**Background**

A rental firm hires out arc welding cells to fabrication shops for weeks at a time. It needs a six-axis arc welding robot arm that carries its own wire feeder and torch. Its units are moved often, run by people new to them, and driven into fixtures. Most of its repair bills are for snagged torch cables and broken end stops.

**Goals**

- Carry 6 kg at the tool face, torch included, with its centre of mass up to 75 mm ahead of that face.
- Reach at least 1.3 m from the vertical axis to the wrist centre, and turn at least 150° each way on the base.
- Move at 180°/s or more on the three main axes and 380°/s or more on the wrist axes.
- Repeat within ±0.1 mm.
- Weld with 1.2 mm wire at 270 A, 60 % duty.
- Reach into frames and between clamps without the torch cable catching.
- Let a fitter change the torch cable on site in half an hour.
- After an overrun at full speed, need no more than a cheap part.

**Constraints**

- 3,000 a year, at a made cost of about €8,000 without cabinet and welding source.
- At most 155 kg with feeder and torch, lifted by an ordinary crane sling.
- Stands on the cell's floor plate: four M16 anchors on a 260 mm square.
- Tool face: eight M4 threads on a 56 mm circle, to suit the firm's torch mounts.
- 200 V three-phase drives, 1.5 kW average.
- Spatter, grinding dust and splashed water, 5 to 45 °C.
- The maker builds robots. It has machining, gear cutting, grinding, sheet metal, welding, moulding, electronics and paint shops, and regular suppliers of castings, forgings, extrusions, heat treatment, drives, bearings and cable.

## Design

**Keeping the torch cable off the work**

The cable decides the layout. Slung over the forearm, it needs a loose loop for every wrist movement, and that loop is what catches. So I lead it down the middle: from a feeder behind the elbow, through a hollow roll shaft, between the two legs of the wrist and out through a hollow tool flange. The passage is 50 mm at the flange, and the slot between the legs is 32 mm wide.

The wrist drives must then stay out of the middle. Nested tube shafts from motors at the elbow are the usual answer, but a 70 mm shaft bore round a 50 mm passage leaves 10 mm a side for two tubes and their bearings. Instead, both wrist motors lie crosswise in the forearm's belly, and toothed belts run down its two prongs. One belt drives a strain wave set on the bend axis, 80 to 1. The other, from 16 to 60 teeth, drives a mitre pair, a thin shaft in one wrist leg and a 17 to 95 spur pair on the flange. The price is a forearm that hangs below its roll axis, and a tool axis that passes 30 mm above the bend axis.

For reach I take 155 mm from the vertical axis to the shoulder, 614 mm to the elbow, then 200 mm up and 640 mm along. Stretched out, that is 155 + 614 + √(200² + 640²) = 1,440 mm.

**What each joint has to hold**

I estimate 13 kg for the lower arm, 24 for the elbow casing with its drives, 4 for the feeder, 11 for the forearm and 3 for the wrist, plus 6 kg of payload.

- **Elbow.** The parts beyond it give about 13 kg m along and 8 kg m up, so √(13² + 8²) = 15 kg m, or 150 N m. A 750 W motor and a 126 to 1 reducer give 240 N m.
- **Shoulder.** 13 × 0.3 + 48 × 0.614 + 15 = 48 kg m, or 475 N m. A 1.5 kW motor gives 7.16 × 120 = 859 N m before losses, so the reducer's 600 N m is the limit.
- **Base.** There is no weight to hold, only about 60 kg m² to turn. At 710 N m peak, it reaches 230°/s (4 rad/s) in 4 × 60 / 710 = 0.34 s.
- **Roll and bend.** With the tool square to the forearm, payload and wrist need 6 × 9.81 × 0.275 + 3 × 9.81 × 0.1 = 19 N m. Bend has 22 N m. On roll the forearm's belly, 11 kg about 25 mm off the axis, can add 2.7 N m, which makes 21.8. A roll pinion of 40 teeth would give 21, about 1 N m too little, so it has 34: 21 × 40 / 34 = 24.7 N m.
- **Tool.** The motor gives 0.32 × 3.75 × 5.59 = 6.7 N m before losses. The 6 N m rating holds 6 kg at 100 mm off the axis.

The three main joints get cycloidal reducers with their own main bearings, so the links need none there. Sixteen M8 screws on a 168 mm circle hold the lower arm. At the 1,500 N m peak each must hold 1,500 / 0.084 / 16 = 1.1 kN by friction. The roll shaft runs in two 80 × 100 × 10 angular contact bearings, 56 mm apart. The overhung forearm, wrist and payload put about 90 N m on them, or 1.6 kN on the rear one.

**Castings light enough for the shoulder**

A lower arm in welded steel with the same walls would weigh about 38 kg and add some 75 N m at the shoulder, before the elbow follows suit. So turret, lower arm, elbow casing, forearm and wrist are A356 aluminium. At 3,000 a year sand moulds pay, and their cores form the closed rooms for cables, motors and gears, which a die can't. The base stands still, so it is grey iron, which is cheap and puts the weight low.

The castings are machined as cast. That saves a heat treatment and gives up strength, so the screw heads that bear on them at shoulder, elbow and forearm root get hardened washers. The lower arm's two big seats are cut in one set-up on the long-table router.

The forearm and side covers are open shells, which suit die casting in A380. Flat covers and panels are laser-cut steel; the feeder bracket and cable saddles are also bent. Caps, shafts, trunnions and rings are turned. The guide tube in the roll shaft and the stay that holds the torch swivel are moulded in acetal.

**Play out of the gears without grinding them**

Ground spur gears would give the repeatability, but the cost aim speaks against them. I hob both spur pairs from tempered 42CrMo4, harden only the teeth, and grind the seats but not the flanks. Most of the remaining play comes out at assembly. The roll drive sits in an eccentric ring with 36 holes, and the wrist's side shaft in an eccentric sleeve. Each is turned until the mesh is free of play at its tightest place. Elsewhere 0.024 mm stays on average, which makes 0.024 × 275 / 75 = 0.09 mm at 275 mm from the roll axis. Picked shims preload the bearings and set the mitre gears.

**End stops that are meant to suffer**

The base meets a soft steel pin in a urethane sleeve at 171°. The pin bends and is replaced. The shoulder meets urethane pads 3° beyond its travel, and the elbow meets urethane-covered bolts. Roll has hardened pins with nothing soft between them.

**Cables past six joints**

Motor 1 stands on the base axis with its input gear in the reducer's bore, so nothing can pass there. The harness and the 70 mm² welding cable roll instead in two loops side by side, in a ring-shaped room round the reducer's pedestal. The harness crosses shoulder and elbow in sleeves clamped at both ends. A wrist harness, plugged to it in the elbow, takes up the roll in a loose coil of nearly four turns behind the roll shaft. The welding cable runs outside the lower arm in saddles.

The torch cable ends in a swivel at the shock sensor, so only roll twists it, 150° each way in 888 mm. To change it, the fitter undoes the union nut at the feeder and four sensor screws, and draws it out forwards.

Lip seals and sealed bearings close the gear rooms, and gaskets the forearm covers. Felt shuts the gap under the turret, foam the cable openings of motor well and elbow box, and the motor well has a drain.

**Order of building**

Base and first reducer come first, then turret, shoulder and lower arm. The elbow casing follows with the roll shaft, which goes in from the front. The forearm bolts on through its own tunnel with eight screws and a dowel. The wrist harness is then passed through the roll shaft, before the guide tube slides in. The wrist is built on the bench, held between the prongs, and the trunnions are pushed in from both sides. Belts slide on last, over driven pulleys without flanges, so a belt change leaves the wrist in place. Then come the covers, feeder and torch.

**Against the brief**

- Payload 6 kg: met on static torque, on roll with 24.7 N m against 21.8 in the worst pose. The torque for acceleration has yet to be worked out. With the motor at 6,000 rpm, a 30 to 1 reducer and 100 teeth on the roll gear, roll still makes 6,000 × 6 / 30 × 34 / 100 = 408°/s.
- Reach: met, 1,440 mm. Base turn: met, ±170°.
- Speed: met by motor speed, 200 to 230°/s on the main axes and 408 to 630°/s on the wrist. The shoulder and roll motors are then at their full 4,000 and 6,000 rpm.
- Repeatability: to be tested. If the gears' play spoils it, their flanks must be ground.
- Welding current: 270 × √0.6 = 209 A continuous over the torch cable's 48 mm² is 4.4 A/mm². Its temperature is to be tested. Liner and contact tip are made for 1.2 mm wire.
- Cable clear of the work: to be tested. The torch cable runs inside the arm, but lies open behind the elbow, between the forearm's prongs and between the wrist's legs. The sleeves and welding cable at shoulder and elbow are still outside, and the longer loops they need will stand out further. The test must include these loops and the shortened travel of the bend axis.
- Cable change in half an hour: to be timed.
- Overruns: missed by the sum on the shoulder, not shown on base and elbow. Before rotors and motor torque are added, the stretched arm brings about 49 × 3.5² / 2 = 300 J to a shoulder pad that takes 260, and the base 60 × 4² / 2 = 480 J to a pin that takes 500. The elbow's 11 × 4² / 2 = 88 J meet 5 mm of urethane, so some 18 kN on average, and more at the peak, reach the pin in the lower arm. Larger stops for all three have to be worked out, then tested. Missed on roll, whose hardened pins stop it without give, and on bend, which has no hard stop and relies on the controller. Bend needs a urethane-covered stop, and roll a cushion between its pins; room for both has to be worked out, and bend's stop must suit the travel that the torch cable allows. Tool has no stop either, but the torch cable's swivel and slip rings let it turn on without harm.
- Mass: met, 137 kg by estimate. Two tapped holes take M12 eye bolts for the sling, and DIN 580 allows 240 kg on each at up to 45°.
- Anchors and tool face: met, with four 18 mm holes on a 260 mm square and eight M4 threads on a 56 mm circle.
- Supply: 200 V met; 1.5 kW average to be tested.
- Dust, water and temperature: to be tested.
- Cost: not costed, which must be done before release. The unground gears, untreated castings and stock strain wave set serve it.

The known weak spot is cable life, and the advised bending radii are missed. I estimate that the welding cable bends to about 44 mm radius where 66 is advised, and the torch cable to 23 mm at the end of the bend axis, much tighter than torch cables are made for. Both cables are treated as wearing parts. The harness's loops at shoulder and elbow are also tighter than advised. Strands that break at 209 A can overheat and start a fire, so welding cable and harness need longer loops at their advised radii, and the torch cable a suppler make, with the bend axis's travel cut to the radius its maker allows, which costs some freedom between clamps. The paths of the longer loops over the whole travel of shoulder and elbow have to be worked out, and the torch cable's make and radius settled. The model that follows still lacks these cable changes, the larger stops, the stop on bend and the cushion on roll, and all four hold up its release.

design.py (build123d, millimetres) builds the pieces and their assembly, and ends with product, the parts list, where each made piece names the folder of its shop programs. Its other words: bodies: what moves as one, the first standing still; joins: how the copies of a body hold; joints: a tree, each at 0 in the pose drawn; couples: gears, screws, belts and cables; order: each copy with the way it comes from, and how far; show: about six seconds of the product at work; stands: false if it is held, hung or bolted down; mounted: what a wall, door or bench holds; part_of: the larger machine; yearly: how many are made in a year; spec: the ratings, loads, sizes and flows of such a product; drives: what moves each axis; tools: tool points with their payload; unit: two parts of one bought reducer or screw; harnesses: wires and cables with their ends, holds and runs, cut to length. Part 1 of 5:

FILE: design.py
"""Six-axis arc welding robot with a hollow forearm and wrist, wire feeder and torch.

Each casting is drawn in the frame of its link: x forward, z up in the home pose, -y the side of the lower arm ("near").
Turned pieces and bought units stand on their own z axis.
"""
import math
from bisect import bisect
from functools import cache
from itertools import accumulate
from typing import NamedTuple

from build123d import *


class Screws(NamedTuple):
    """A set of screws. face is the tapped face, and looks at the heads, which bear grip above it."""
    link: str
    face: Plane
    spots: list
    d: float
    length: float
    grip: float
    through: float = 0  # length of a thread that runs right through
    fine: float = 0  # pitch, if it isn't the coarse one
    washer: float = 0  # thickness of a captive, hardened washer under each head
    hexagon: bool = False  # heads for a spanner

    @property
    def pitch(self):
        return self.fine or PITCH[self.d]

    @property
    def thread(self):
        return self.through or math.ceil(self.length - self.grip - self.washer + 1.5 * self.pitch)

    @property
    def drilled(self):
        return self.thread + 2 * self.pitch

    @property
    def counterbore(self):
        return WASHER[self.d][0] + 1 if self.washer else counterbore(self.d)


class Bore(NamedTuple):
    """A stepped bore under face: (diameter, depth) from the mouth inward. The diameters in fits are seats with a lead-in."""
    face: Plane
    steps: list
    fits: tuple = ()


class Facing(NamedTuple):
    """A machined flat: what the casting has above face, within length by width, is milled off."""
    face: Plane
    length: float
    width: float


class Motor(NamedTuple):
    square: float
    pilot: float
    circle: float
    screw: float
    shaft: float
    reach: float
    flange: float
    stator: float
    brake: float
    encoder: float
    cap: float
    key: float  # 0: a flat on the shaft
    socket: float  # how far the sockets stand out

    @property
    def large(self):
        """A large motor has round plugs, and a thread in the end of its shaft."""
        return self.square > 40


class Reducer(NamedTuple):
    rim: float
    pilot: float
    carrier: float
    bore: float
    length: float
    flange_from: float
    flange_to: float


def on_x(x, y=0, z=0, way=1):
    return Plane((x, y, z), x_dir=(0, way, 0), z_dir=(way, 0, 0))


def on_y(y, x=0, z=0, way=-1):
    return Plane((x, y, z), x_dir=(1, 0, 0), z_dir=(0, way, 0))


def on_z(z, x=0, y=0, way=1):
    return Plane((x, y, z), x_dir=(1, 0, 0), z_dir=(0, 0, way))


def polar(radius, angle):
    return radius * math.cos(math.radians(angle)), radius * math.sin(math.radians(angle))


def circle(diameter, count, start=0, step=None):
    return [polar(diameter / 2, start + k * (step or 360 / count)) for k in range(count)]


def shifted(spot, by, angle):
    return tuple(a + b for a, b in zip(spot, polar(by, angle)))


def flipped(points):
    """The same points, seen from the other side."""
    return [(u, -v, *rest) for u, v, *rest in points]


def belt_span(length, small, large):
    """Distance between the axes of two pulleys with so many teeth."""
    free = length - (small + large) * BELT_PITCH / 2
    return (free + math.sqrt(free ** 2 - 2 * ((large - small) * BELT_PITCH / math.pi) ** 2)) / 4


# ---------------------------------------------------------------- standards
PITCH = {3: 0.5, 4: 0.7, 5: 0.8, 6: 1, 8: 1.25, 10: 1.5, 12: 1.75, 16: 2}
CLEARANCE = {3: 3.4, 4: 4.5, 5: 5.5, 6: 6.6, 8: 9, 10: 11, 12: 13.5}
HEAD = {3: 5.5, 4: 7, 5: 8.5, 6: 10, 8: 13, 10: 16, 12: 18}  # ISO 4762
WASHER = {5: (13, 2.5), 8: (16, 1.6), 10: (20, 2)}  # across and thick; 300 HV
DRILL_POINT = 140
PLAY, WIDE_PLAY = 0.04, 0.1  # off the diameter of a spigot, and of one over 150
TIGHT, SNUG = 0.006, 0.0035  # on the radius of a bearing's journal: over 10 across, and up to 10
LEAD_IN = 0.5
DRAFT = 1
STOCK = 2  # on cast faces that are machined
FACING_RISE = 12

# ---------------------------------------------------------------- axes and pose
SHOULDER_X, SHOULDER_Z = 155, 450
ARM_LENGTH = 614
ROLL_Z = 200
BEND_X = 640
TOOL_Z, TOOL_X = 30, 200
POSE = {"S": 0, "L": -28, "U": -7, "R": -12, "B": -68, "T": 0}
# U counts against the lower arm, which makes -175 to 240 degrees against the floor.
TRAVEL = {"S": (-170, 170), "L": (-90, 155), "U": (-85, 150), "R": (-150, 150), "B": (-135, 90), "T": (-210, 210)}
FRAME = {"base": Location(), "turret": Rot(0, 0, POSE["S"])}
FRAME["arm"] = FRAME["turret"] * Pos(SHOULDER_X, 0, SHOULDER_Z) * Rot(0, POSE["L"], 0)
FRAME["casing"] = FRAME["arm"] * Pos(0, 0, ARM_LENGTH) * Rot(0, -POSE["U"], 0)
FRAME["forearm"] = FRAME["casing"] * Pos(0, 0, ROLL_Z) * Rot(POSE["R"], 0, 0)
FRAME["wrist"] = FRAME["forearm"] * Pos(BEND_X, 0, 0) * Rot(0, -POSE["B"], 0)
FRAME["tool"] = FRAME["wrist"] * Pos(0, 0, TOOL_Z) * Rot(POSE["T"], 0, 0)

# ---------------------------------------------------------------- bought drives
MOTOR_1500 = Motor(130, 110, 145, 8, 22, 45, 12, 82, 32, 40, 84, 6, 10)
MOTOR_750 = Motor(100, 95, 115, 6, 19, 40, 10, 72, 30, 33, 76, 6, 10)
MOTOR_200 = Motor(60, 50, 70, 5, 11, 25, 6, 60, 28, 22, 54, 4, 9)
MOTOR_150 = Motor(40, 30, 46, 4, 8, 23, 6, 70, 28, 20, 38, 3, 6)
MOTOR_100 = Motor(40, 30, 46, 4, 8, 23, 6, 58, 28, 20, 38, 0, 6)
MOTOR_PILOT = 2.5
FLAT_DEPTH = 0.5
REDUCER_1 = Reducer(159, 136, 118, 30, 65, 20, 38)
REDUCER_2 = Reducer(183, 146, 128, 34, 66, 25, 43)
REDUCER_3 = Reducer(133, 113, 94, 30, 62, 20, 38)
CASE_SETBACK = 6
INPUT_FROM = 5  # an input gear's hub begins so far from its motor's flange
INPUT_TO = {1: 94, 2: 93, 3: 54}
RATIO = {"S": 125, "L": 120, "U": 126, "R": 30, "B": 80}
BEARING = {"Roll bearing": (80, 100, 10), "Near bend bearing": (40, 52, 7), "Far bend bearing": (30, 42, 7),
           "Front tool bearing": (65, 85, 10), "Rear tool bearing": (55, 68, 7),
           "Side shaft bearing": (10, 22, 6), "Input bearing": (8, 22, 7), "Generator bearing": (8, 19, 6), "Pilot bearing": (5, 11, 5)}
ROLL_SEAL, REAR_ROLL_SEAL, TOOL_SEAL, INPUT_SEAL = (100, 120, 12), (84, 94, 5), (62, 76, 6), (8, 15, 3)
SHOULDER_SEAL, SHOULDER_SEAL_AT, SHOULDER_GROOVE = (142, 2), 54, (142.8, 2.7)  # O-ring on the pilot of reducer 2, and root and width of its groove
# Shims are picked at assembly: they preload the bearings of R, B and T, and set the mitre gears without play.
SHIM = 0.5
SHIMS = {"Roll shim": (80.2, 86), "Bend shim": (40.2, 43), "Tool shim": (76, 84.8), "Shaft shim": (8.1, 12)}
BACKLASH = 0.012  # off each tooth, on average; eccentrics and shims are set cold, at the tightest place of a turn
ECCENTRIC = 0.1
POST_FLATS, POST_THREAD, POST_LONG = 10, 8, 40
SLEEVE, ELBOW_SLEEVE, HOSE_SLEEVE = 35, 30, 16  # at the elbow, the hoses and the user's wires have a sleeve of their own
# hinged clamps: bore, outside, width, height of the middle, thread and its length
CLAMPS = {"Sleeve clamp": (SLEEVE, 40, 12, 26, 6, POST_THREAD), "Tall sleeve clamp": (SLEEVE, 40, 12, 72, 6, POST_THREAD),
          "Elbow clamp": (ELBOW_SLEEVE, 35, 12, 26, 6, POST_THREAD), "Tall elbow clamp": (ELBOW_SLEEVE, 35, 12, 71, 6, POST_THREAD),
          "Hose clamp": (HOSE_SLEEVE, 20, 12, 26, 6, POST_THREAD), "Tall hose clamp": (HOSE_SLEEVE, 20, 12, 71, 6, POST_THREAD),
          "Loop clamp": (17.5, 22, 12, 11.5, 6, POST_THREAD), "Weld clamp": (13.5, 18, 12, 9.5, 6, POST_THREAD),
          "Coil clamp": (7, 10, 6, 6, 3, 6), "Tall coil clamp": (7, 10, 6, 13, 3, 6)}
BUFFER, BUFFER_HIGH, BUFFER_STUD = 30, 22, (16, 24)  # end stops of U
OVERRUN = 3  # degrees from the end of L's range to its stop
GREASE_PIPES = {"Grease inlet": 160, "Grease outlet": 110}
BOARD_SIZE, BOARD_THICK, BOARD_HOLES = (60, 40), 1.6, [(-26, 0), (26, 0)]
BOARD_HOLE, BOARD_BOSS = 3.2, 8

# ---------------------------------------------------------------- base
FOOT, FOOT_HIGH, FOOT_CORNER = 300, 18, 14
ANCHOR_HOLE, ANCHORS = 18, [(x, y) for y in (-130, 130) for x in (-130, 130)]
DOWELS = {16: [(102, 132), (132, -102)], 12: [(-100, 130)]}  # H7
DATUM, DATUM_WIDE = 153, 60
DRUM_R, DRUM_TOP = 148, 172
PANEL_X, BOX_BOTTOM, BOX_TOP = -240, 3, 140
BOX_SIDE = [(-90, 108, 0), (-152, 108, 26), (-168, 146, 12), (PANEL_X - 4, 146, 9)]
BASE_FLOOR, RING_R, PEDESTAL_R = 12, 137, 86  # the ring-shaped room of the harness
BOX_ROOM = [(-60, 96, 0), (-164, 96, 20), (-180, 128, 10), (PANEL_X - 30, 128, 0)]
BOX_ROOM_Z = (16, 127)
PEDESTAL_ROOM = [(0, -20), (76, -20), (74, 94), (66, 102), (0, 102)]
# The stop of S is a soft steel pin in a urethane sleeve, met at 171 degrees. It bends at 20 to 27 kN and takes up 500 J before a casting yields, and is then renewed
SWING_STOP, SWING_PIN, SWING_PIN_SUNK, SWING_PIN_HIGH, SWING_SLEEVE = on_z(BOX_TOP - STOCK, -162), 20, 36, 37, 26
SWING_PIN_PROFILE = [(0, -SWING_PIN_SUNK), ((SWING_PIN - PLAY) / 2, -SWING_PIN_SUNK), ((SWING_PIN - PLAY) / 2, SWING_PIN_HIGH), (0, SWING_PIN_HIGH)]
SWING_BLOCK, SWING_BLOCK_DEEP = [(-185, -36, 10), (-120, -36, 10), (-120, 36, 10), (-185, 36, 10)], 33  # the pin's socket, under the roof of the box
CARRIER_1_Z = 182
PEDESTAL_Z = CARRIER_1_Z - REDUCER_1.flange_to
LOOP_R, WELD_LOOP_R, LOOP_ANGLE = 122, 99, 125  # harness and welding cable roll side by side
GREASE_PAD, GREASE_HOLE = on_x(-88, 22, 120, -1), 11  # the pipe that fills reducer 1 passes the panel
PIPE_WAY, PIPE_WAY_DEEP = GREASE_PAD.offset(GREASE_PAD.origin.X - SWING_BLOCK[0][0]), 56  # and the socket of the stop pin
PANEL_SIZE, PANEL_THICK = (284, 134), 4
PANEL = on_x(PANEL_X, 0, 71.5, -1)
POWER_AT, POWER_SIZE = (-52, 0), (34, 78)
SIGNAL_AT, SIGNAL_SIZE = (-104, 0), (34, 56)
CONNECTOR_DEEP, CONNECTOR_FLANGE = 22, 4
PANEL_AIR, PANEL_USER, PANEL_STUD, PANEL_EARTH = [(-4, 34), (112, 16)], (4, -14), (70, -26), (112, 42)
PANEL_BONDS = {"base": (16, 8), "arm": (-12, -42), "forearm": (-82, -46)}  # each protective conductor has a stud of its own
BLANK_AT, BLANK_SIZE, BLANK_WINDOW = (56, 28), (62, 44), (40, 24)
BATTERY, BATTERY_WALL, BATTERY_EARS = (30, 15, 52), 2.5, (58, 12)  # drawn out through the window under the blank plate
TERMINAL_PLATE = [(27, -56, 3), (130, -56, 3), (130, 28, 3), (94, 28, 3), (94, -4, 6), (27, -4, 3)]
TERMINAL_WINDOWS = [(PANEL_STUD, (50, 34)), (PANEL_AIR[1], (14, 14))]
SHEET = 2

# ---------------------------------------------------------------- turret
TURRET_Z = 178
TURRET_DISC = [(0, 170, 0), (158, 170, 0), (158, 198, 6), (100, 214, 80), (0, 214, 0)]
CHEEK_Y, TURRET_REAR = 155, 222
CHEEK = [(-260, 160, 0), (58, 160, 0), (96, 274, 28), (4, 328, 32), (-90, 249, 60), (-260, 249, 0)]
CHEEK_EDGE, CHEEK_CORNER, CHEEK_BLEND, DECK_BLEND = 14, 30, 7, 16
CHEEK_ROOM = [(-132, 191, 8), (46, 191, 10), (71, 266, 12), (6, 304, 14), (-85, 231, 40), (-132, 231, 8)]
CHEEK_COVER = [(-148, 179, 6), (57, 179, 8), (87.5, 271, 21), (5, 319.5, 25), (-87.5, 242, 67), (-148, 242, 8)]
CHEEK_SPOTS = [(-141, 186), (-45, 184.5), (52, 186), (73.5, 250), (5.5, 307.5), (-98, 237), (-141, 235)]
CHEEK_INSIDE = 84
CHEEK_WAY = [(-182, -100, 0), (-150, -143, 12), (-120, -143, 0), (-120, -106, 0), (-20, -106, 0), (-20, -84, 0), (-44, -74, 20), (-84, -30, 0), (-120, -30, 0)]
SLEEVE_NOTCH = [(10, 256, 0), (110, 256, 0), (110, 335, 0), (66, 335, 0), (10, 296, 0)]
SLEEVE_NOTCH_Y, SLEEVE_NOTCH_ROUND, CHEEK_POST = -102, 18, (0, -129)
DECK_Z, DECK_HALF, DECK_FRONT, DECK_THICK = 268, 114, -84, 4
DECK_RIM = 16
TURRET_FLOOR, WELL_R, HUB_BOSS = 191, 75, (96, 216)
WELL_WINDOWS = [(-100, -60, -34, 34, 218, 256), (-80, -60, -30, 30, 250, 300)]
HARNESS_SLOT = (118, 38, 146, 52)  # radius, width, first angle, sweep
# rows: height, x from and to, y from and to, fullness; then the stepped buttress on the near side: x from and to, and the y of its crest
COLUMN = [(196, -20, 148, -112, 112, 2.6, 20, 88, -117), (216, -6, 150, -98, 103, 2.7, 26, 102, -109), (230, 2, 153, -89, 95, 2.8, 34, 114, -98),
          (246, 12, 160, -75, 86, 2.9, 44, 128, -94), (260, 20, 167, -64, 78, 3, 54, 142, -86), (278, 30, 176, -54, 69, 3.2, 64, 154, -85),
          (296, 40, 185, -46, 62, 3.4, 74, 155, -81), (324, 52, 201, -40, 54, 3.8, 94, 151, -70), (344, 59, 210, -38, 51, 4, 108, 146, -38),
          (400, 72, 236, -37, 46, 4, 108, 146, -20), (430, 76, 244, -36, 44, 4, 108, 146, -20)]
BUTTRESS_FLANK = 26
COLUMN_ROOM = [(216, 20, 136, -78, 82, 2.8), (260, 34, 152, -49, 62, 3), (295, 52, 170, -33, 48, 3), (352, 74, 198, -26, 38, 3)]
HEAD_Y, CARRIER_2_Y, MOTOR_2_Y = -38, -16, 11
HEAD_PROFILE = [(0, -50, 0), (99, -50, 12), (101, 0, 0), (100, STOCK - HEAD_Y, 0), (0, STOCK - HEAD_Y, 0)]
# the lugs on the head and under it: outline, half width, edge radius, blend
EYE_LUG = ([(128, 530, 0), (170, 530, 0), (168, 574, 7), (130, 574, 7)], 17, 5, 6)
NOSE_LUG = ([(176, 318, 0), (222, 334, 10), (233, 368, 10), (200, 378, 0)], 18, 8, 8)
# The stops of L: the top of the buttress carries a urethane pad on each flank. A pad takes up 260 J in half its height, at 35 kN
SHOULDER_BACKING = (92, 168, -60, -18, 266, 360)  # thickens the column's wall behind the pads
STOP_PAD, STOP_PAD_HIGH, STOP_PAD_PLATE, STOP_PAD_SPOTS = (54, 22), 36, 4, [(-14, 0), (14, 0)]
STOP_PAD_R, STOP_PAD_Y, STOP_PAD_SLANT, STOP_PAD_EDGE, STOP_PAD_ROOM = 143, -61, 20, 5, 1.5
ARM_LUG_ANGLES = (13, -50)  # of the arm's two faces that meet the pads, from its middle line
STOP_PAD_SEATS = [Plane(Pos(SHOULDER_X, 0, SHOULDER_Z) * Rot(0, end + way * OVERRUN + angle, 0) * Pos(way * STOP_PAD_HIGH, STOP_PAD_Y, STOP_PAD_R) * Rot(0, 0, way * DRAFT)
                        * Rot(STOP_PAD_SLANT, -90 * way, 0)) for way, end, angle in zip((1, -1), TRAVEL["L"][::-1], ARM_LUG_ANGLES)]
WELL_DRAIN, WELL_DRAIN_DEEP, WELL_DRAIN_AT = 8, 100, on_x(170, 0, 216.5)
FOAM, FOAM_SLIT = 8, 0.2
WELL_SEAL, WELL_SEAL_SIZE = on_x(-91, 0, 237), (68, 38)
WELL_SEAL_HOLES = {"motor 1": (-14, 4, 4.4), "motor 2": (0, -6, 6.6), "lead 1": (12, 6, 4.2), "lead 2": (23, -6, 4.2)}
COLUMN_BLEND, HEAD_BLEND = 8, 8
MOTOR_1_Z = 212
DOG_X, DOG_Z, DOG_HALF = (149, 174), 163, (9.5, 13.5)  # meets the stop pin of the base: from and to, tip, half its width at tip and root
DOG_BOSS, DOG_BOSS_HALF, DOG_BOSS_EDGE = [(116, 160, 0), (DOG_X[1] + 1, 160, 0), (DOG_X[1] + 1, 202, 18), (116, 212, 0)], 24, 9
UNDERSIDE_X = (-225, DOG_X[0] - 4)  # milled from and to
MOTOR_BASE_FLANGE = 12
MOTOR_BASE = [(59, 0), (90 - WIDE_PLAY / 2, 0), (90 - WIDE_PLAY / 2, MOTOR_BASE_FLANGE), (69.5, MOTOR_BASE_FLANGE), (69.5, 34), (47.5, 34), (47.5, 18), (16, 18), (16, 4), (59, 4)]
OUTLET_R, OUTLET_Z, OUTLET_WAY, OUTLET_DEEP, OUTLET_SLOPE = 60, 20.5, 5, 15, 10  # the old grease of reducer 1 rises beside motor 1
DECK_STUD, DECK_SADDLE = (-122, 58), (-122, -80)
TURRET_BOARD = Plane((-176, 22, TURRET_FLOOR + 6), x_dir=(0, 1, 0), z_dir=(0, 0, 1))

# ---------------------------------------------------------------- lower arm
# rows: height, y from and to, x from and to, fullness
BEAM = [(-10, -88, -62, -50, 52, 4), (40, -106, -60, -68, 72, 6), (80, -136, -58, -61, 68, 7), (120, -159, -72, -50, 58, 7), (165, -168, -90, -45, 54, 7),
        (220, -168, -95, -45, 53, 7), (380, -168, -95, -46, 52, 7), (440, -162, -93, -48, 53, 7), (500, -140, -87, -52, 58, 7),
        (560, -121, -85, -57, 61, 7), (614, -110, -86, -58, 58, 6)]
BEAM_ROOM = [(105, -138, -84, -36, 44, 3), (135, -152, -92, -35, 43, 3), (175, -153, -102, -33, 41, 3), (230, -153, -106, -33, 41, 3),
             (380, -153, -106, -33, 41, 3), (440, -152, -103, -35, 41, 3), (490, -134, -98, -36, 44, 3)]
ARM_MID, GREASE_AT = 4, (34, -32)
TROUGH_WIDE, TROUGH_Y, TROUGHS = 54, -107, [(20, 142), (446, 590)]
ARM_WINDOW = (62, 196, 348)  # under the cover
ARM_SKIRT_Y, ARM_FACE_Y = -42, -165
CASE_2_Y = CARRIER_2_Y - REDUCER_2.flange_to
LOWER_HUB = [(0, 35, 0), (101, 40, 0), (101, 78, 7), (82, 84, 10), (72, 92, 12), (0, 98, 0)]
UPPER_HUB_Y, CARRIER_3_Y = -84, -88
UPPER_HUB = [(0, 78, 0), (68, 82, 0), (68, 112, 7), (0, 118, 0)]
LOWER_HUB_BLEND, UPPER_HUB_BLEND = 10, 2.5
FRONT_LUG = [(-100, 92, 0), (-45, 92, 0), (-45, 164, 5), (-100, 165, 0)]  # y, z
REAR_LUG = [(45, 50, 0), (86, 50, 0), (86, 124, 6), (45, 124, 6)]
ARM_LUG_R, FRONT_LUG_X, REAR_LUG_X = 170, 45, 135
ELBOW_LUG = [(-112, 530, 5), (-84, 530, 5), (-84, 552, 5), (-112, 552, 5)]
ELBOW_LUG_X = 85
ELBOW_STOP_R = 88  # the stop of U lies between arm and casing, where no cable comes between pin and buffer
ELBOW_STOP = on_y(UPPER_HUB_Y - 2, *shifted((0, ARM_LENGTH), ELBOW_STOP_R, -58), 1)
STOP_PIN, STOP_PIN_LONG, STOP_PIN_SUNK = 16, 45, 26
STOP_HOLE = STOP_PIN - 0.03
CLAMPS_Z, CLAMP_PLATE, CLAMP_THICK = (172, 372), (88, 36), 4
CLAMP_SPOTS = [(x, z) for x in (-35, 35) for z in (-11, 11)]
SPARE_SPOTS = [(x, z) for x in (10, 22) for z in (-11, 11)]  # for the user's cable ties
ARM_COVER = (82, 240)
# Each saddle holds the sleeved welding cable in a slit rubber bush, whose flared mouths lead it into its bends
BUSH, BUSH_BORE, BUSH_MOUTH, BUSH_LONG = 20, 13.5, 17, 32
SADDLE_X, SADDLE_WIDE, SADDLE_LONG, SADDLE_SPOTS = -6, 12, 52, [(-20, 0), (20, 0)]
SADDLE_HIGH = BUSH - 0.8  # squeezes the bush
SADDLE_BEND = (2, 8)  # inner radii at foot and crown
ARM_POST_Y = -104

# ---------------------------------------------------------------- elbow casing
WEB_Y, MOTOR_3_Y, CHIN_Y = -62, -6, 84
CASE_3_Y = CARRIER_3_Y + REDUCER_3.flange_to
WEB = [(-78, 84, 14), (-78, -82, 76), (65, -82, 70), (155, 38, 80), (155, 200, 22), (44, 200, 20), (34, 84, 24)]
CHIN = [(66, 2, 20), (128, 2, 22), (155, 38, 80), (155, 200, 22), (100, 200, 22), (100, 52, 4), (66, 52, 20)]
WEB_EDGE, CHIN_EDGE, CHIN_BLEND, SIDE_BLEND, BLEND_X = 10, 16, 24, 18, (60, 112)
CHIN_ROOM = [(76, 13, 6), (123, 13, 6), (142, 48, 6), (97, 48, 4), (97, 100, 6), (76, 100, 6)]
CASING_REAR, CASING_FRONT, BARREL_R, BARREL_ROOM_R = 36, 160, 58, 46
BARREL = [(0, 29, 0), (BARREL_R, CASING_REAR - STOCK, 0), (BARREL_R, 88, 26), (91, 116, 30), (91, 200, 0), (0, 200, 0)]
BARREL_FRONT = [(0, CASING_FRONT + 6), (120, CASING_FRONT + 1), (120, 210), (0, 210)]  # cut off once the blends are on
CROWN_LUG, CROWN_BLEND = ([(116, 262, 0), (156, 262, 0), (156, 296, 8), (116, 316, 8), (98, 310, 8)], 24, 6), 6
CROWN_EYE = Plane((132, 0, 308), x_dir=(0, 1, 0), z_dir=(1, 0, 2))
EYE_BOLT = (12, 20.5)  # thread and shank of the two DIN 580 eye bolts, which lift the robot
CHIN_BOSS, CHIN_BOSS_Y = [(122, 76, 14), (152, 76, 14), (152, 128, 14), (122, 128, 14)], 90
ELBOW_BUFFERS = [polar(ELBOW_STOP_R, angle) for angle in (45, 134)]  # met at -88 and 153 degrees
SIDE_Y, SIDE_FLOOR_Y, SIDE_COVER_DEEP = -95, -64, 67
SIDE_BOX = [(28, 258, 13), (28, 186, 14), (60, 152, 14), (54, 124, 13), (122, 67, 13), (141, 110, 20), (112, 280, 16), (64, 280, 13), (58, 258, 5)]
SIDE_BACK, SIDE_BACK_EDGE, SIDE_COVER_DRAFT, SIDE_COVER_EDGE = 14, 12, 3.5, 8
SIDE_SPOTS = [(99, 273.5), (50, 171), (119.5, 79)]
SIDE_WALL = 8
SLEEVE_GATE, SLEEVE_GATE_WIDE, SLEEVE_GATE_HIGH, SLEEVE_GATE_ANGLE, SLEEVE_Y = (84.5, 98.5), 56, 58, 50, -135
GATE_HOLES = [(-10, ELBOW_SLEEVE), (16, HOSE_SLEEVE)]  # along the gate, and across
PORT_X, PORT_Y, AIR_Z, USER_Z = 28, -79, (225, 241), 205
CROSS_WAY, WRIST_WAY = (80, 259), (50, 196)  # cable ways out of the side box
CROSS_WAY_D, CROSS_WAY_Y, WRIST_WAY_SIZE = 18, 56, (24, 32)  # the wrist harness passes with its plugs on
GROMMET_HOLES = {"motors": (0, 3.6, 6.1), "lead 3": (3.4, -3.4, 4.2), "lead 4": (-3.4, -3.4, 4.2)}
CASING_BOARD = Plane((85, SIDE_FLOOR_Y - 8, 190), x_dir=(0, 0, 1), z_dir=(0, -1, 0))
SIDE_POSTS, SIDE_POST_ANGLE, WEB_POST, CHIN_POST = [(104, 111), (80, 127)], 60, (-66, 40), (120, 60)
# roll drive
# The spur gears of R and T are hobbed from tempered stock; their teeth are induction hardened to 54 HRC, and their seats are then ground true to the pitch circle.
ROLL_MODULE, ROLL_TEETH, ROLL_PINION_TEETH = 1.5, 100, 34
PINION_Y = 30
PINION_DROP = math.sqrt((ROLL_MODULE * (ROLL_TEETH + ROLL_PINION_TEETH) / 2) ** 2 - PINION_Y ** 2)
PINION_Z = ROLL_Z - PINION_DROP
MOTOR_4_X, REDUCER_4_X, PINION_X = 86, 104, 126
REDUCER_4_RIM, REDUCER_4_PILOT, SCOOP = 86, 63, 121
GENERATOR_WEB = 3
# Reducer 4 sits in an eccentric ring, which is turned hole by hole until the mesh has no play.
RING_SEAT, RING_FLANGE, RING_LONG, RING_HOLES = 68, 3, 15, 36
RING_ANGLE = math.degrees(math.atan2(PINION_Y, PINION_DROP))  # square to the line of centres
RING_AT = shifted((PINION_Y, PINION_Z), -ECCENTRIC, RING_ANGLE)
ECCENTRIC_RING = [(31, -RING_FLANGE), (43, -RING_FLANGE), (43, 0), (RING_SEAT / 2 - TIGHT, 0), (RING_SEAT / 2 - TIGHT, RING_LONG), (31, RING_LONG)]
ROLL_REAR_X, ROLL_FRONT_X, ROLL_SEAL_X, ROOT_X = 104, 160, 175, 191
ROLL_GAP = 0.4  # the shaft ends short of its retainer, which so clamps rings, gear and shim
RETAINER_SPIGOT, RETAINER_THICK, RETAINER_CIRCLE = 2, 6, 75  # the retainer is centred in the rear bearing, and the rear seal runs on it
ROLL_END = RETAINER_SPIGOT + ROLL_GAP
REAR_SEAL_X, SEAL_WALL_X, SEAL_WALL_BORE = 98.5, 96, 90
ROLL_VENT = Plane((134, *shifted((0, ROLL_Z), BARREL[3][0], 45)), x_dir=(1, 0, 0), z_dir=(0, *polar(1, 45)))
ROLL_SHAFT = [(35, ROLL_END), (40 + TIGHT, ROLL_END), (40 + TIGHT, 66), (42.5, 66), (42.5, 71), (50, 71), (50, 87), (38 - PLAY / 2, 87), (38 - PLAY / 2, 90), (35, 90)]
ROLL_GEAR = [(40, 0), (43, 0), (43, 2), (46, 2), (46, 18), (76.5, 18), (76.5, 32), (46, 32), (46, 40), (43, 40), (43, 46 - SHIM), (40, 46 - SHIM)]
ROLL_GEAR_FACE = (18, 32)
ROLL_PINION = [(8 - TIGHT, 0), (22, 0), (22, 5), (27, 5), (27, 20), (8 - TIGHT, 20)]
ROLL_PINION_FACE = (5, 20)
ROLL_RETAINER = [(35, 0), (40 - PLAY / 4, 0), (40 - PLAY / 4, RETAINER_SPIGOT), (REAR_ROLL_SEAL[0] / 2, RETAINER_SPIGOT), (REAR_ROLL_SEAL[0] / 2, RETAINER_THICK),
                 (35, RETAINER_THICK)]
# The angular contact bearings stand back to back, against the cap's shoulder and the bearing ring.
ROLL_CAP = [(47, -4), (78 - PLAY, -4), (78 - PLAY, 0), (90, 0), (90, 10), (78, 10), (78, 24), (75, 27), (60, 27), (60, 15), (56, 15), (56, 14),
            (50, 14), (50, 0), (47, 0)]
GEAR_ROOM, GEAR_ROOM_WALL = 156, 6  # this wall keeps the gears' grease out of the side box
GEAR_ROOM_X, BEARING_RING = 124, [(47, -10), (49.9, -10), (49.9, 0.2), (60, 0.2), (60, 3), (47, 3)]
ROLL_PIN, ROLL_PIN_LONG, ROLL_PIN_SUNK = 8, 18, 10  # one in the gear meets two in the cap at 153 degrees
ROLL_PIN_HOLE = ROLL_PIN - 0.02  # reamed or ground under size, so that every pin is tight
GEAR_PINS, CAP_PINS = [polar(62, 90)], [polar(62, 90 + way * 160.5) for way in (-1, 1)]
KEY, KEY_LONG, KEY_SUNK, KEY_AT, KEYWAY_TO = 5, 28, 2.5, 33, 43.3  # the gear's keyway runs out clear through the lands at its hub's ends
KEYWAY = Plane((40 - KEY_SUNK, 0, KEY_AT), x_dir=(0, 0, 1), z_dir=(1, 0, 0))
PASSAGE = 50
REAR_PLATE = [(29, -3), (45, -3), (45, 0), (58, 0), (58, 10), (29, 10)]
REAR_PLATE_THICK = 10
# The guide tube turns with the forearm. The wrist harness lies still on its front part, and in a loose coil round its rear part.
GUIDE_X, GUIDE_FLANGE, GUIDE_RIM = 98, 2, 41.5
GUIDE_TUBE = [(26.6, -70, 0), (28.2, -70, 0), (28.85, 0, 1), (GUIDE_RIM, 0, 0), (GUIDE_RIM, GUIDE_FLANGE, 0), (27.75, GUIDE_FLANGE, 1), (26.8, 110, 0), (PASSAGE / 2, 110, 0)]
GUIDE_NOTCH, GUIDE_NOTCH_ANGLE = [(29, -10, 3.5), (50, -10, 0), (50, 10, 0), (29, 10, 3.5)], 266  # open at the rim: the harness is laid in from the side
COIL_R, COIL_ANGLES, COIL_LEAD = RETAINER_CIRCLE / 2, (-90, 210), 8  # the fixed clamp leads the coil a little inward
# wire feeder
BRACKET_THICK, BRACKET_BEND, BRACKET_HIGH, BRACKET_Y, BRACKET_HOLE = 4, 4, 100, (-56, 45), 56
BRACKET_X, FEEDER_X = CASING_REAR - REAR_PLATE_THICK, -64
BRACKET_FORK_Y, BRACKET_FORK = 18, 38  # the rear leg is a short fork round the torch coupling
KEY_HOLE = 8  # lets a hexagon key through the rear leg
FEEDER_BOX = (-48, 58, -52, 66, 0, 138)  # across, up, backward from its front face on the wire's line
FEEDER_PORTS = [(4, 16), (-28, 16), (10, 118)]  # gas, control and motor, on its underside
FEEDER_BAR_BOX = (36, 54, -72, -51, -88, 14)  # the sheathed current bar reaches forward under the bracket, where the welding cable's boot slants outward and forward, clear of the lower arm at the stop of U
FEEDER_LUG, FEEDER_LUG_SIZE = Plane((48, -61, -78), z_dir=(1, -0.35, -0.14)), (17, 80)
FEEDER_NOSE, FEEDER_GUARD_AT, FEEDER_GUARD_R = 4, (52, 118), 23
FEEDER_GUARD = [(0, -106, 0), (16, -104, 18), (FEEDER_GUARD_R, -64, 60), (FEEDER_GUARD_R, 62, 60), (19, 88, 12), (0, 88, 0)]
# The roll chamber is open toward the near side, behind a bright frame whose bars go on as two bands round the guard.
FEEDER_SIDE, FEEDER_FRONT = on_x(0), Plane((0, 0, 0), x_dir=(-1, 0, 0), z_dir=(0, 0, -1))
FEEDER_OUTLINE = [(-52, 0, 6), (48, 0, 6), (48, 52, 10), (66, 62, 8), (66, 138, 8), (-52, 138, 8)]  # up, backward
FEEDER_CHAMBER, FEEDER_FLOOR = [(-45, 19, 6), (41, 19, 6), (41, 93, 6), (-45, 93, 6)], -7
FEEDER_FRAME, FEEDER_BAR, FEEDER_BAR_THICK = [(-52, 0, 4), (48, 0, 4), (48, 104, 0), (-52, 104, 0)], 6, 3
FEED_MODULE, FEED_TEETH, FEED_GEAR_FACE, FEED_PIN = 1.5, 20, (32, 42), 8
FEED_ROLL_R = FEED_MODULE * FEED_TEETH / 2
FEED_ROLLS = [(side * FEED_ROLL_R, w) for side in (1, -1) for w in (38, 74)]  # two driven rolls above the wire, two pressure rolls under it
FEED_ROLL = [(4, -7), (14.9, -7), (14.9, -0.8), (14.3, 0), (14.9, 0.8), (14.9, 7), (9, 7), (9, 32), (16.5, 32), (16.5, 42), (10, 42), (10, 46), (4, 46)]
PRESSURE_ROLL = FEED_ROLL[:2] + FEED_ROLL[5:]  # without the groove
FEED_LEVER, FEED_LEVER_ANGLES = (22, 14, 6), (205, 155)  # between its eyes, wide, thick
FEEDER_MOTOR_AT, FEEDER_MOTOR = (24, 102), [(0, 66), (40, 66), (40, 112), (35, 114), (35, 128), (38, 130), (38, 184), (33, 190), (0, 190)]

# ---------------------------------------------------------------- forearm
PRONG = [(205, 5, 12), (218, -86, 16), (313, -90, 400), (419, -82, 400), (690, -35, 44), (690, 59, 44), (430, 5, 200)]
PRONG_SPOTS = [(215, -26), (313, -83.6), (419, -75.8), (513, -60), (606, -44), (684.4, 3), (606, 35.9), (513, 16.6), (419, -0.5), (313, -0.6)]
PRONG_Y, PRONG_RIM, RIM_BOSS = 75, 5, 5.5
NEAR_Y, FAR_Y, FAR_TIP_Y, PRONG_WALL = -55, 56, 33, 5
HOOD = [(0, 184), (79, ROOT_X - STOCK), (79, 199), (72, 206), (57, 470), (0, 470)]
CROTCH_X, CROTCH_R, FORK_PAD = 440, 45, 76
TIP_PAD = [(538, -90, 0), (730, -90, 0), (730, 90, 0), (612, 90, 0)]
TIP_LUG, TIP_LUG_Y = [(622, -36, 0), (661, -70, 7), (680, -10, 0)], 69
TIP_POCKET, TIP_POCKET_DEEP = [(642, -47, 1.5), (658.5, -62, 3), (665, -42, 2)], 3
TIP_RIB = {FAR_Y + 1: [(530, -9), (585, -9), (585, -1), (530, -1)], 40: [(568, -8), (585, -8), (585, -2), (568, -2)]}
ROOT_WALL_X, TUNNEL_R, TUNNEL_FLOOR = 207, 52, -26
# A long key reaches every root screw through the tunnel. Their seats are faced from behind, through their own wide holes, and a dowel carries the torque of R
ROOT_CIRCLE, ROOT_ANGLES, ROOT_HOLE, ROOT_SEAT = 88, (20, 58, 93, 114), 8.5, 13.5  # the angles count from the top, both ways
ROOT_DOWEL, ROOT_DOWEL_LONG, ROOT_DOWEL_DEEP, ROOT_DOWEL_AT = 6, 16, 9, polar(ROOT_CIRCLE / 2, 90)
MOTOR_ROOM = [(217, -31, 3), (224, -80, 8), (313, -85, 300), (425, -76.7, 4), (425, -31, 4)]  # 3 and more clear of the motors
WIRE_CHANNEL = (194, 224, -19, 9, -48, -30)
WIRE_WINDOW = (243, -54, 36, 38)
GASKET, COVER_WALL, COVER_EDGE, COVER_LUG, COVER_NOTCH = 1, 2.5, 6, 4, 5.5
GASKET_SET = 0.8  # as the covers squeeze it
NEAR_COVER_DEEP, FAR_COVER_DEEP = 14, 23
# wrist drives
BELT_PITCH, BELT_BACK, BELT_LAND, BELT_TOOTH = 3, 0.8, 0.38, [(-0.95, 0), (-0.45, 1.1), (0.45, 1.1), (0.95, 0)]
BEND_BELT, TOOL_BELT = (615, 30, 30, 6), (789, 16, 60, 8)  # length, teeth of both pulleys, width
WRIST_MOTOR_Z, MOTOR_5_Y, MOTOR_6_Y = -54.5, 72, -62
MOTOR_5_X, MOTOR_6_X = [BEND_X - math.sqrt(belt_span(*belt[:3]) ** 2 - WRIST_MOTOR_Z ** 2) for belt in (BEND_BELT, TOOL_BELT)]
BEND_BELT_Y, TOOL_BELT_Y = 90.5, -79.5
MOTOR_PLATE = [(-44, -8, 3), (-25, -8, 3), (-21, -20, 3), (21, -20, 3), (25, -8, 3), (44, -8, 3)]  # its lower half
PLATE_THICK, PLATE_SPOTS, PLATE_SLIDE = 4, [(-36, 0), (36, 0)], 6
MOTOR_WINDOW = (-1.5, 56, 46.6)  # middle, length, height
FOREARM_BOARD = on_y(FAR_Y + PRONG_WALL + 5, 303, -42, 1)
TRUNNION_LIP = 2.5
FLEXSPLINE_Y, SPLINE_Y, SPLINE_THICK, SPLINE_D = 44, 65.5, 6.5, 60
INPUT_CAP_THICK, SHAFT_R = 3, 4
INPUT_SEAL_AT = {"cap": 11.2, "trunnion": 10.2}  # a lip seal keeps the grease of each gear room off its belt
INPUT_CAP = [(SPLINE_D / 2, -2.5), (33, -2.5), (33, INPUT_CAP_THICK), (23, INPUT_CAP_THICK), (23, 6.5), (14, 6.5), (14, 14.2), (7.5, 14.2), (7.5, 11), (9.5, 11), (9.5, 4.5),
             (11, 4.5), (11, 0.5), (22.5, 0.5), (22.5, 0), (SPLINE_D / 2, 0)]  # its skirt centres it on the circular spline
CUP_SET_LONG, CUP_BOSS = 32.5, 3  # a stock cup set of size 17
# The bend shaft's tip slides into the pilot bearing, which is the floating one: no force passes through its balls.
BEND_SHAFT_Y, BEND_SHAFT = 41.5, [(0, 0), (2.5 - SNUG, 0), (2.5 - SNUG, 5), (3.25, 5), (3.25, 8), (SHAFT_R + SNUG, 8), (SHAFT_R + SNUG, 54), (0, 54)]
BEND_SHAFT_PIN = 32.5
TOOL_SHAFT_FROM, TOOL_SHAFT = 8, [(0, 0), (SHAFT_R + SNUG, 0), (SHAFT_R + SNUG, 43), (0, 43)]
PULLEY_KEY, PULLEY_KEY_LONG, PULLEY_KEY_TOP = 3, 8, 5.2
PULLEY_KEYWAY, BEND_KEYWAY = (Plane((PULLEY_KEY_TOP - PULLEY_KEY, 0, z), x_dir=(0, 0, 1), z_dir=(1, 0, 0)) for z in (37.8, 49))
PIN, PIN_LONG, HUB_SCREW_Z = 2.5, 16, -8.5

# ---------------------------------------------------------------- wrist
WRIST_NEAR_Y, WRIST_FAR_Y, WRIST_HUB_R, SPIGOT = -54, 32, 36, 2
# rows: x, z from and to, y from and to, fullness
WRIST_LEGS = [(0, -33, 33, -53, 31, 7), (60, -31, 44, -53, 31, 6), (100, -20, 56, -52, 34, 4.5), (128, -17, 62, -51, 38, 4), (165, -13, 70, -44, 42, 2)]
WRIST_SLOT, WRIST_BACK_X, WRIST_FRONT_X = 16, 95, 183
WRIST_BARREL = [(0, 91, 0), (46, 95.5, 9), (48, 168, 6), (50, 172, 4), (50, WRIST_FRONT_X + STOCK, 0), (0, 189, 0)]
WRIST_BLEND = 8
WRIST_LUG, WRIST_LUG_HALF = [(162, 70, 0), (184.5, 70, 0), (184.5, 84, 0), (167, 84, 3)], 7  # carries the zero mark of T
BARREL_LUG, BARREL_LUG_Y = [(170, -5, 2), (184.5, -5, 2), (184.5, 7, 2), (170, 7, 2)], 44
BARREL_PLUGS = Plane((157, *shifted((0, TOOL_Z), 49.5, 195)), x_dir=(1, 0, 0), z_dir=(0, *polar(1, 195)))
# tool drive
TOOL_MODULE, TOOL_TEETH, TOOL_SHIFT, SIDE_TEETH, MITRE_TEETH = 0.8, 95, 0.25, 17, 20
TOOL_TIP_R, SIDE_TIP_R = TOOL_MODULE * (TOOL_TEETH / 2 + TOOL_SHIFT + 1), TOOL_MODULE * (SIDE_TEETH / 2 + 1)
TOOL_CENTRES = TOOL_MODULE * ((TOOL_TEETH + SIDE_TEETH) / 2 + TOOL_SHIFT)
SIDE_SHAFT_Y = -math.sqrt(TOOL_CENTRES ** 2 - TOOL_Z ** 2)
MITRE_MODULE, MITRE_BACK, MITRE_PIN, MITRE_TOE = 1.25, 21, 17, 0.7
SIDE_BEARING_X, SLEEVE_SCREW_X, SEALING_CAP_X = (MITRE_BACK + SHIM, 88), 72, -32.5
SIDE_JOURNAL_R = 5.005  # m5
SIDE_SHAFT = [(0, 8), (SHAFT_R, 8), (SHAFT_R, SIDE_BEARING_X[0]), (SIDE_JOURNAL_R, SIDE_BEARING_X[0]), (SIDE_JOURNAL_R, 94), (5.75, 94), (5.75, 111), (SIDE_TIP_R, 111), (SIDE_TIP_R, 123),
              (0, 123)]
SIDE_SHAFT_FACE = (111, 123)
# The side shaft runs in an eccentric sleeve. A pin swings 26 degrees in the plug's hole and steps it on, hole by hole, until the spur mesh has no play; the set screw locks it.
SLEEVE_SEAT, SLEEVE_END = 28, 94
SLEEVE_ANGLE = 90 + math.degrees(math.atan2(TOOL_Z, -SIDE_SHAFT_Y))  # square to the line of centres
SLEEVE_AT = shifted((SIDE_SHAFT_Y, 0), ECCENTRIC, SLEEVE_ANGLE)
BEARING_SLEEVE = [(11, 21.5), (14.2, 21.5), (14.2, SLEEVE_END), (11, SLEEVE_END), (11, 88), (9, 88), (9, 27.5), (11, 27.5)]  # as turned
TURNING_HOLE, TURNING_DEEP, TURNING_X = 2, 3, 58
SLEEVE_PLUG, SLEEVE_PLUG_LONG, SLEEVE_PLUG_SUNK = 12, 5, 1
TURNING_FACES = [Plane((*polar(SLEEVE_SEAT / 2, a), TURNING_X), x_dir=(0, 0, 1), z_dir=(*polar(1, a), 0)) for a in range(0, 360, 20)]
TOOL_REAR_X, TOOL_FRONT_X, TOOL_SEAL_X = 103, 170, 187
TOOL_FLANGE = [(PASSAGE / 2, TOOL_REAR_X), (27.5 + TIGHT, TOOL_REAR_X), (27.5 + TIGHT, 110), (29.5, 110), (29.5, 112), (TOOL_TIP_R, 112), (TOOL_TIP_R, 122), (34, 122),
               (34, TOOL_FRONT_X), (32.5 + TIGHT, TOOL_FRONT_X), (32.5 + TIGHT, 181), (31, 181), (31, TOOL_X), (PASSAGE / 2, TOOL_X)]
TOOL_FLANGE_FACE = (112, 122)
TOOL_PIN, TOOL_PIN_DEEP, TOOL_PIN_AT = 4, 6, polar(28, 90)  # H7
FRONT_CAP = [(38, SHIM - 3), (42.5 - PLAY / 2, SHIM - 3), (42.5 - PLAY / 2, 0), (51, 0), (51, 7), (41, 7), (41, 12), (31.5, 12), (31.5, 10), (38, 10)]
NEAR_TRUNNION = [(11, 0), (20 + TIGHT, 0), (20 + TIGHT, 12.5 + SHIM), (21.5, 12.5 + SHIM), (21.5, 21), (11, 21), (11, 14), (6.75, 14), (6.75, 13.2), (7.5, 13.2),
                 (7.5, 10), (11, 10)]
FAR_TRUNNION = [(0, 0), (15 + TIGHT, 0), (15 + TIGHT, 12.5), (16.5, 12.5), (16.5, 14), (5.5, 14), (5.5, 11.5), (4, 11.5), (4, 10), (0, 10)]

# ---------------------------------------------------------------- torch
SENSOR_SPIGOT, SENSOR_SPIGOT_LONG, MOUNT_BORE = 40, 3, 34  # with a dowel, it brings the sensor back to its place
TORCH_MOUNT = [(31.02, -4), (39, -4), (39, 11), (SENSOR_SPIGOT / 2, 11), (SENSOR_SPIGOT / 2, 7.5), (MOUNT_BORE / 2, 7.5), (MOUNT_BORE / 2, 0), (31.02, 0)]
SENSOR_X, SENSOR_FOOT, BOOT_X, CLAMP_X = 211, 6, 278, 299
SENSOR = [(0, 0), (26, 0), (26, 6), (22, 6), (22, 16), (19, 16), (19, 22), (27, 24), (27, 56), (23, 61), (0, 61)]
SENSOR_SCREWS, COUPLING_THREAD, COUPLING_LONG = circle(47, 4, 45), (16, 1.5, 10), 14
# The torch cable ends in a swivel for current, gas and wire. A stay in the hollow flange keeps the swivel's housing from turning, so T doesn't twist the cable
SWIVEL_FLATS, SWIVEL_PIN_LONG, SWIVEL_LONG = 27, 40, 50
STAY_FOOT, STAY_HUB, STAY_LONG, STAY_SCREW_R = 4, 86, 90, 40  # lengths from the rear end
STAY_SOCKET, STAY_LEAD = SWIVEL_FLATS - 2 * PLAY, 1
STAY = [(0, 0), (23.6, 0), (22, STAY_LONG), (0, STAY_LONG)]
STAY_ROOM = [(0, 0), (22.4, 0), (21.3, 3), (19.8, STAY_HUB), (0, STAY_HUB)]
STAY_EAR = [(-8, -STAY_SCREW_R - 6, 5), (8, -STAY_SCREW_R - 6, 5), (8, 0, 0), (-8, 0, 0)]
BOOT = [(12, 0), (22, 0), (22, 5), (18, 7), (20, 10), (20, 12), (15, 15), (16, 18), (13.5, 21), (12, 21)]

# Only spindle, neck, tip holder and tip are live. Boot, collet, bush, jacket and the nozzle's lining cover them, so that clamp and ferrule are dead
SPINDLE = [(2.5, 0), (10.5, 0), (10.5, 33), (8.5, 33), (7.99, 32), (7.99, 9), (4.85, 9), (4.85, 14), (3.8, 14), (3.8, 16), (4.85, 16), (4.85, 19), (4, 20), (2.5, 20)]
COLLET = [(10.5, 0), (12, 0), (12, 32.5), (11.5, 33), (10.5, 33)]
SOCKET_SLIT, SOCKET_SLIT_FROM = 1, 10  # socket and collet are slit on both sides, from 11 behind the clamp to their mouths
# The clamp is a slit coupling with a cross slit between its screws. The rear screw shuts collet and socket on the neck's bare end, for the current;
# the front screw shuts the clamp on the insulating bush that is bonded to the neck.
CROSS_SLIT_AT, CROSS_SLIT_TO = 13, -4
NECK_BUSH = [(8.025, 24.5), (12, 24.5), (12, 41), (8.025, 41)]
NECK_CLAMP, NECK_CLAMP_BORE, NECK_CLAMP_LONG, NECK_LUG, NECK_FILLET, NECK_SLIT = 30, 24, 26, (14, 24), 6, 1.5
NECK, NECK_WALL, NECK_X, NECK_RUNS, NECK_BEND, NECK_ANGLE = 16, 3, 287, (65, 36), 60, 30
NECK_KEY, NECK_KEY_LONG, NECK_KEY_DEEP = 4, 12, 1.5  # the neck butts in the spindle's slit socket, on a key
NECK_MOUTH, NECK_MOUTH_ANGLE = 2, 18  # lead-in for the O-ring, to ISO 3601-2
JACKET, JACKET_OVER = 19, 8
FERRULE = [(JACKET / 2, -10), (10.5, -10), (10.5, 7), (JACKET / 2, 7)]
TIP_HOLDER = [(2.5, -10), (4.95, -10), (4.95, 0), (NECK / 2, 0), (NECK / 2, 8), (7, 8), (7, 20), (5.5, 20), (5.5, 40), (2.5, 40)]
NECK_SEAL, NECK_SEAL_AT = (7.5, 1.5), 15  # squeezed a fifth in the neck's bore
LINER, LINER_ENDS = (4, 1.6), (8.8, 32.8)  # leads the wire from the shock sensor to the contact tip, with the gas round it
TIP_THREAD = (30, 40)  # M6
NOZZLE_THREAD, GAS_HOLE, GAS_HOLE_AT = (14, 1, 10, 20), 2, 25
NOZZLE = [(7, 8), (9.5, 8), (9.5, 26), (10.5, 27), (10.5, 40), (10, 41), (9.5, 68), (8, 68), (8, 20), (7, 20)]
CONTACT_TIP = [(0.7, 33), (3, 33), (3, 40), (4, 40), (4, 62), (2, 71), (0.7, 71)]

# ---------------------------------------------------------------- screws
# Class 12.9, set with thread locker. The flanges of the reducers and of motors 1 to 4, the wrist's caps and the covers of turret and side box get liquid sealant
ROLL_REAR = on_x(CASING_REAR, 0, ROLL_Z, -1)
SADDLES = [("arm", on_y(ARM_FACE_Y - SHEET - CLAMP_THICK, SADDLE_X, z)) for z in CLAMPS_Z] + [("turret", on_z(DECK_Z + DECK_THICK, *DECK_SADDLE))]
MOTOR_5_FACE, MOTOR_6_FACE = on_y(MOTOR_5_Y, MOTOR_5_X, WRIST_MOTOR_Z), on_y(MOTOR_6_Y, MOTOR_6_X, WRIST_MOTOR_Z, 1)
SCREWS = {
    "Case 1 screw": Screws("base", on_z(PEDESTAL_Z), circle(148, 16), 6, 30, 18),
    "Panel screw": Screws("base", PANEL, [(u, v) for u in (-135, 0, 135) for v in (-61, 61)], 4, 12, PANEL_THICK),
    "Connector screw": Screws("base", PANEL.offset(PANEL_THICK), [(at[0], way * (size[1] / 2 + 7)) for at, size in ((POWER_AT, POWER_SIZE), (SIGNAL_AT, SIGNAL_SIZE)) for way in (-1, 1)], 4, 8, CONNECTOR_FLANGE, PANEL_THICK),
    "Blank screw": Screws("base", PANEL.offset(PANEL_THICK), [(BLANK_AT[0] + u, BLANK_AT[1] + v) for u in (-25, 25) for v in (-16, 16)], 4, 6, SHEET, PANEL_THICK),
    "Battery screw": Screws("base", on_x(PANEL_X, -BLANK_AT[0], PANEL.origin.Z + BLANK_AT[1]), [(-25, 0), (25, 0)], 3, 6, BATTERY_WALL, PANEL_THICK),
    "Terminal plate screw": Screws("base", PANEL.offset(PANEL_THICK), [(33, -10), (33, -50), (124, -35), (99, 22)], 4, 8, PANEL_THICK, PANEL_THICK),
    "Motor base screw": Screws("turret", on_z(TURRET_Z + MOTOR_BASE_FLANGE, way=-1), circle(160, 12, 15), 8, 20, 4),
    "Carrier 1 screw": Screws("turret", on_z(CARRIER_1_Z), circle(76, 9), 10, 30, 14),
    "Motor 1 screw": Screws("turret", on_z(MOTOR_1_Z), circle(MOTOR_750.circle, 4, 45), 6, 20, MOTOR_750.flange),
    "Input 1 screw": Screws("turret", on_z(MOTOR_1_Z - MOTOR_750.reach, way=-1), [(0, 0)], 5, 16, 6),
    "Input 2 screw": Screws("turret", on_y(MOTOR_2_Y - MOTOR_1500.reach, SHOULDER_X, SHOULDER_Z), [(0, 0)], 5, 16, 6),
    "Input 3 screw": Screws("casing", on_y(MOTOR_3_Y - MOTOR_750.reach), [(0, 0)], 5, 16, 6),
    "Input 4 screw": Screws("casing", on_x(MOTOR_4_X + MOTOR_200.reach, PINION_Y, PINION_Z), [(0, 0)], 5, 14, GENERATOR_WEB),
    "Carrier 2 screw": Screws("turret", on_y(CARRIER_2_Y, SHOULDER_X, SHOULDER_Z, 1), circle(88, 12), 10, 30, 12, washer=WASHER[10][1]),
    "Motor 2 screw": Screws("turret", on_y(MOTOR_2_Y, SHOULDER_X, SHOULDER_Z, 1), circle(MOTOR_1500.circle, 4, 45), 8, 25, MOTOR_1500.flange),
    "Deck screw": Screws("turret", on_z(DECK_Z), [(-92, -104), (-92, 104), *circle(2 * TURRET_REAR - 20, 4, 153, 18)], 4, 12, DECK_THICK),
    "Near cheek screw": Screws("turret", on_y(-CHEEK_Y), CHEEK_SPOTS, 4, 10, SHEET),
    "Far cheek screw": Screws("turret", on_y(CHEEK_Y, way=1), flipped(CHEEK_SPOTS), 4, 10, SHEET),
    **{f"{name} pad screw": Screws("turret", face, STOP_PAD_SPOTS, 4, 12, STOP_PAD_PLATE) for name, face in zip(("Front", "Rear"), STOP_PAD_SEATS)},
    "Case 2 screw": Screws("arm", on_y(CASE_2_Y), circle(168, 16, 157.5, 15), 8, 30, 14, 18, washer=WASHER[8][1]),
    "Carrier 3 screw": Screws("arm", on_y(CARRIER_3_Y, 0, ARM_LENGTH), circle(70, 9), 8, 30, 15, washer=WASHER[8][1]),
    "Clamp plate screw": Screws("arm", on_y(ARM_FACE_Y, ARM_MID), [(x, at + z) for at in CLAMPS_Z for x, z in CLAMP_SPOTS], 5, 14, SHEET + CLAMP_THICK),
    **{f"{name} saddle screw": Screws(*where, SADDLE_SPOTS, 4, 6, SHEET, CLAMP_THICK) for name, where in zip(("Lower", "Upper", "Deck"), SADDLES)},
    "Case 3 screw": Screws("casing", on_y(CASE_3_Y), circle(123, 16, 11.25), 5, 30, 18),
    "Motor 3 screw": Screws("casing", on_y(MOTOR_3_Y, way=1), circle(MOTOR_750.circle, 4, 45), 6, 20, MOTOR_750.flange),
    "Reducer 4 screw": Screws("casing", on_x(REDUCER_4_X + RING_FLANGE, *RING_AT, -1), circle(76, 4, 40 - RING_ANGLE), 4, 25, 13 + RING_FLANGE),
    "Motor 4 screw": Screws("casing", on_x(MOTOR_4_X, PINION_Y, PINION_Z, -1), circle(MOTOR_200.circle, 4, 45), 5, 14, MOTOR_200.flange),
    "Pinion screw": Screws("casing", on_x(PINION_X, PINION_Y, PINION_Z), circle(30, 6), 4, 20, 15),
    "Roll cap screw": Screws("casing", on_x(CASING_FRONT, 0, ROLL_Z), circle(168, 6, 15), 5, 20, 10),
    "Bearing ring screw": Screws("casing", on_x(GEAR_ROOM_X, 0, ROLL_Z), circle(111, 6, 15), 4, 10, 3),
    "Rear plate screw": Screws("casing", ROLL_REAR, circle(104, 2, 90), 4, 12, 5),
    "Bracket screw": Screws("casing", ROLL_REAR, circle(104, 4, 45), 6, 25, REAR_PLATE_THICK + BRACKET_THICK),
    "Feeder screw": Screws("casing", on_x(FEEDER_X, 0, ROLL_Z), [(u, side * v) for u, v in ((-30, 24), (8, 36)) for side in (-1, 1)], 6, 16, BRACKET_THICK, hexagon=True),
    "Side cover screw": Screws("casing", on_y(SIDE_Y), SIDE_SPOTS, 4, 12, COVER_LUG),
    "Retainer screw": Screws("forearm", on_x(ROLL_REAR_X + RETAINER_SPIGOT, way=-1), circle(RETAINER_CIRCLE, 6), 3, 12, RETAINER_THICK),
    "Guide screw": Screws("forearm", on_x(GUIDE_X + GUIDE_FLANGE, way=-1), circle(RETAINER_CIRCLE, 2, 90, 120), 3, 6, GUIDE_FLANGE, RETAINER_THICK),
    "Root screw": Screws("forearm", on_x(ROOT_X), [polar(ROOT_CIRCLE / 2, 90 + way * a) for way in (-1, 1) for a in ROOT_ANGLES], 5, 25, ROOT_WALL_X - ROOT_X, washer=WASHER[5][1]),
    "Motor 5 screw": Screws("forearm", MOTOR_5_FACE, circle(MOTOR_100.circle, 4, 45), 4, 10, MOTOR_100.flange, PLATE_THICK),
    "Motor 6 screw": Screws("forearm", MOTOR_6_FACE, circle(MOTOR_100.circle, 4, 45), 4, 10, MOTOR_100.flange, PLATE_THICK),
    "Plate 5 screw": Screws("forearm", on_y(MOTOR_5_Y, MOTOR_5_X, WRIST_MOTOR_Z, 1), PLATE_SPOTS, 4, 12, PLATE_THICK, MOTOR_5_Y - FAR_Y),
    "Plate 6 screw": Screws("forearm", on_y(MOTOR_6_Y, MOTOR_6_X, WRIST_MOTOR_Z), PLATE_SPOTS, 4, 10, PLATE_THICK, NEAR_Y - MOTOR_6_Y),
    "Spline screw": Screws("forearm", on_y(SPLINE_Y, BEND_X, 0, 1), circle(54, 12, 15), 3, 16, SPLINE_THICK + INPUT_CAP_THICK),
    # They shut the grease inlet and vent of reducer 5, and their heads keep them off the wave generator
    "Bend grease screw": Screws("forearm", on_y(SPLINE_Y + SPLINE_THICK + INPUT_CAP[4][1], BEND_X, 0, 1), circle(37, 2, 90), 5, 6, 0, 6),
    "Near cover screw": Screws("forearm", on_y(-PRONG_Y), PRONG_SPOTS, 4, 12, GASKET_SET + COVER_LUG),
    "Far cover screw": Screws("forearm", on_y(PRONG_Y, way=1), flipped(PRONG_SPOTS), 4, 12, GASKET_SET + COVER_LUG),
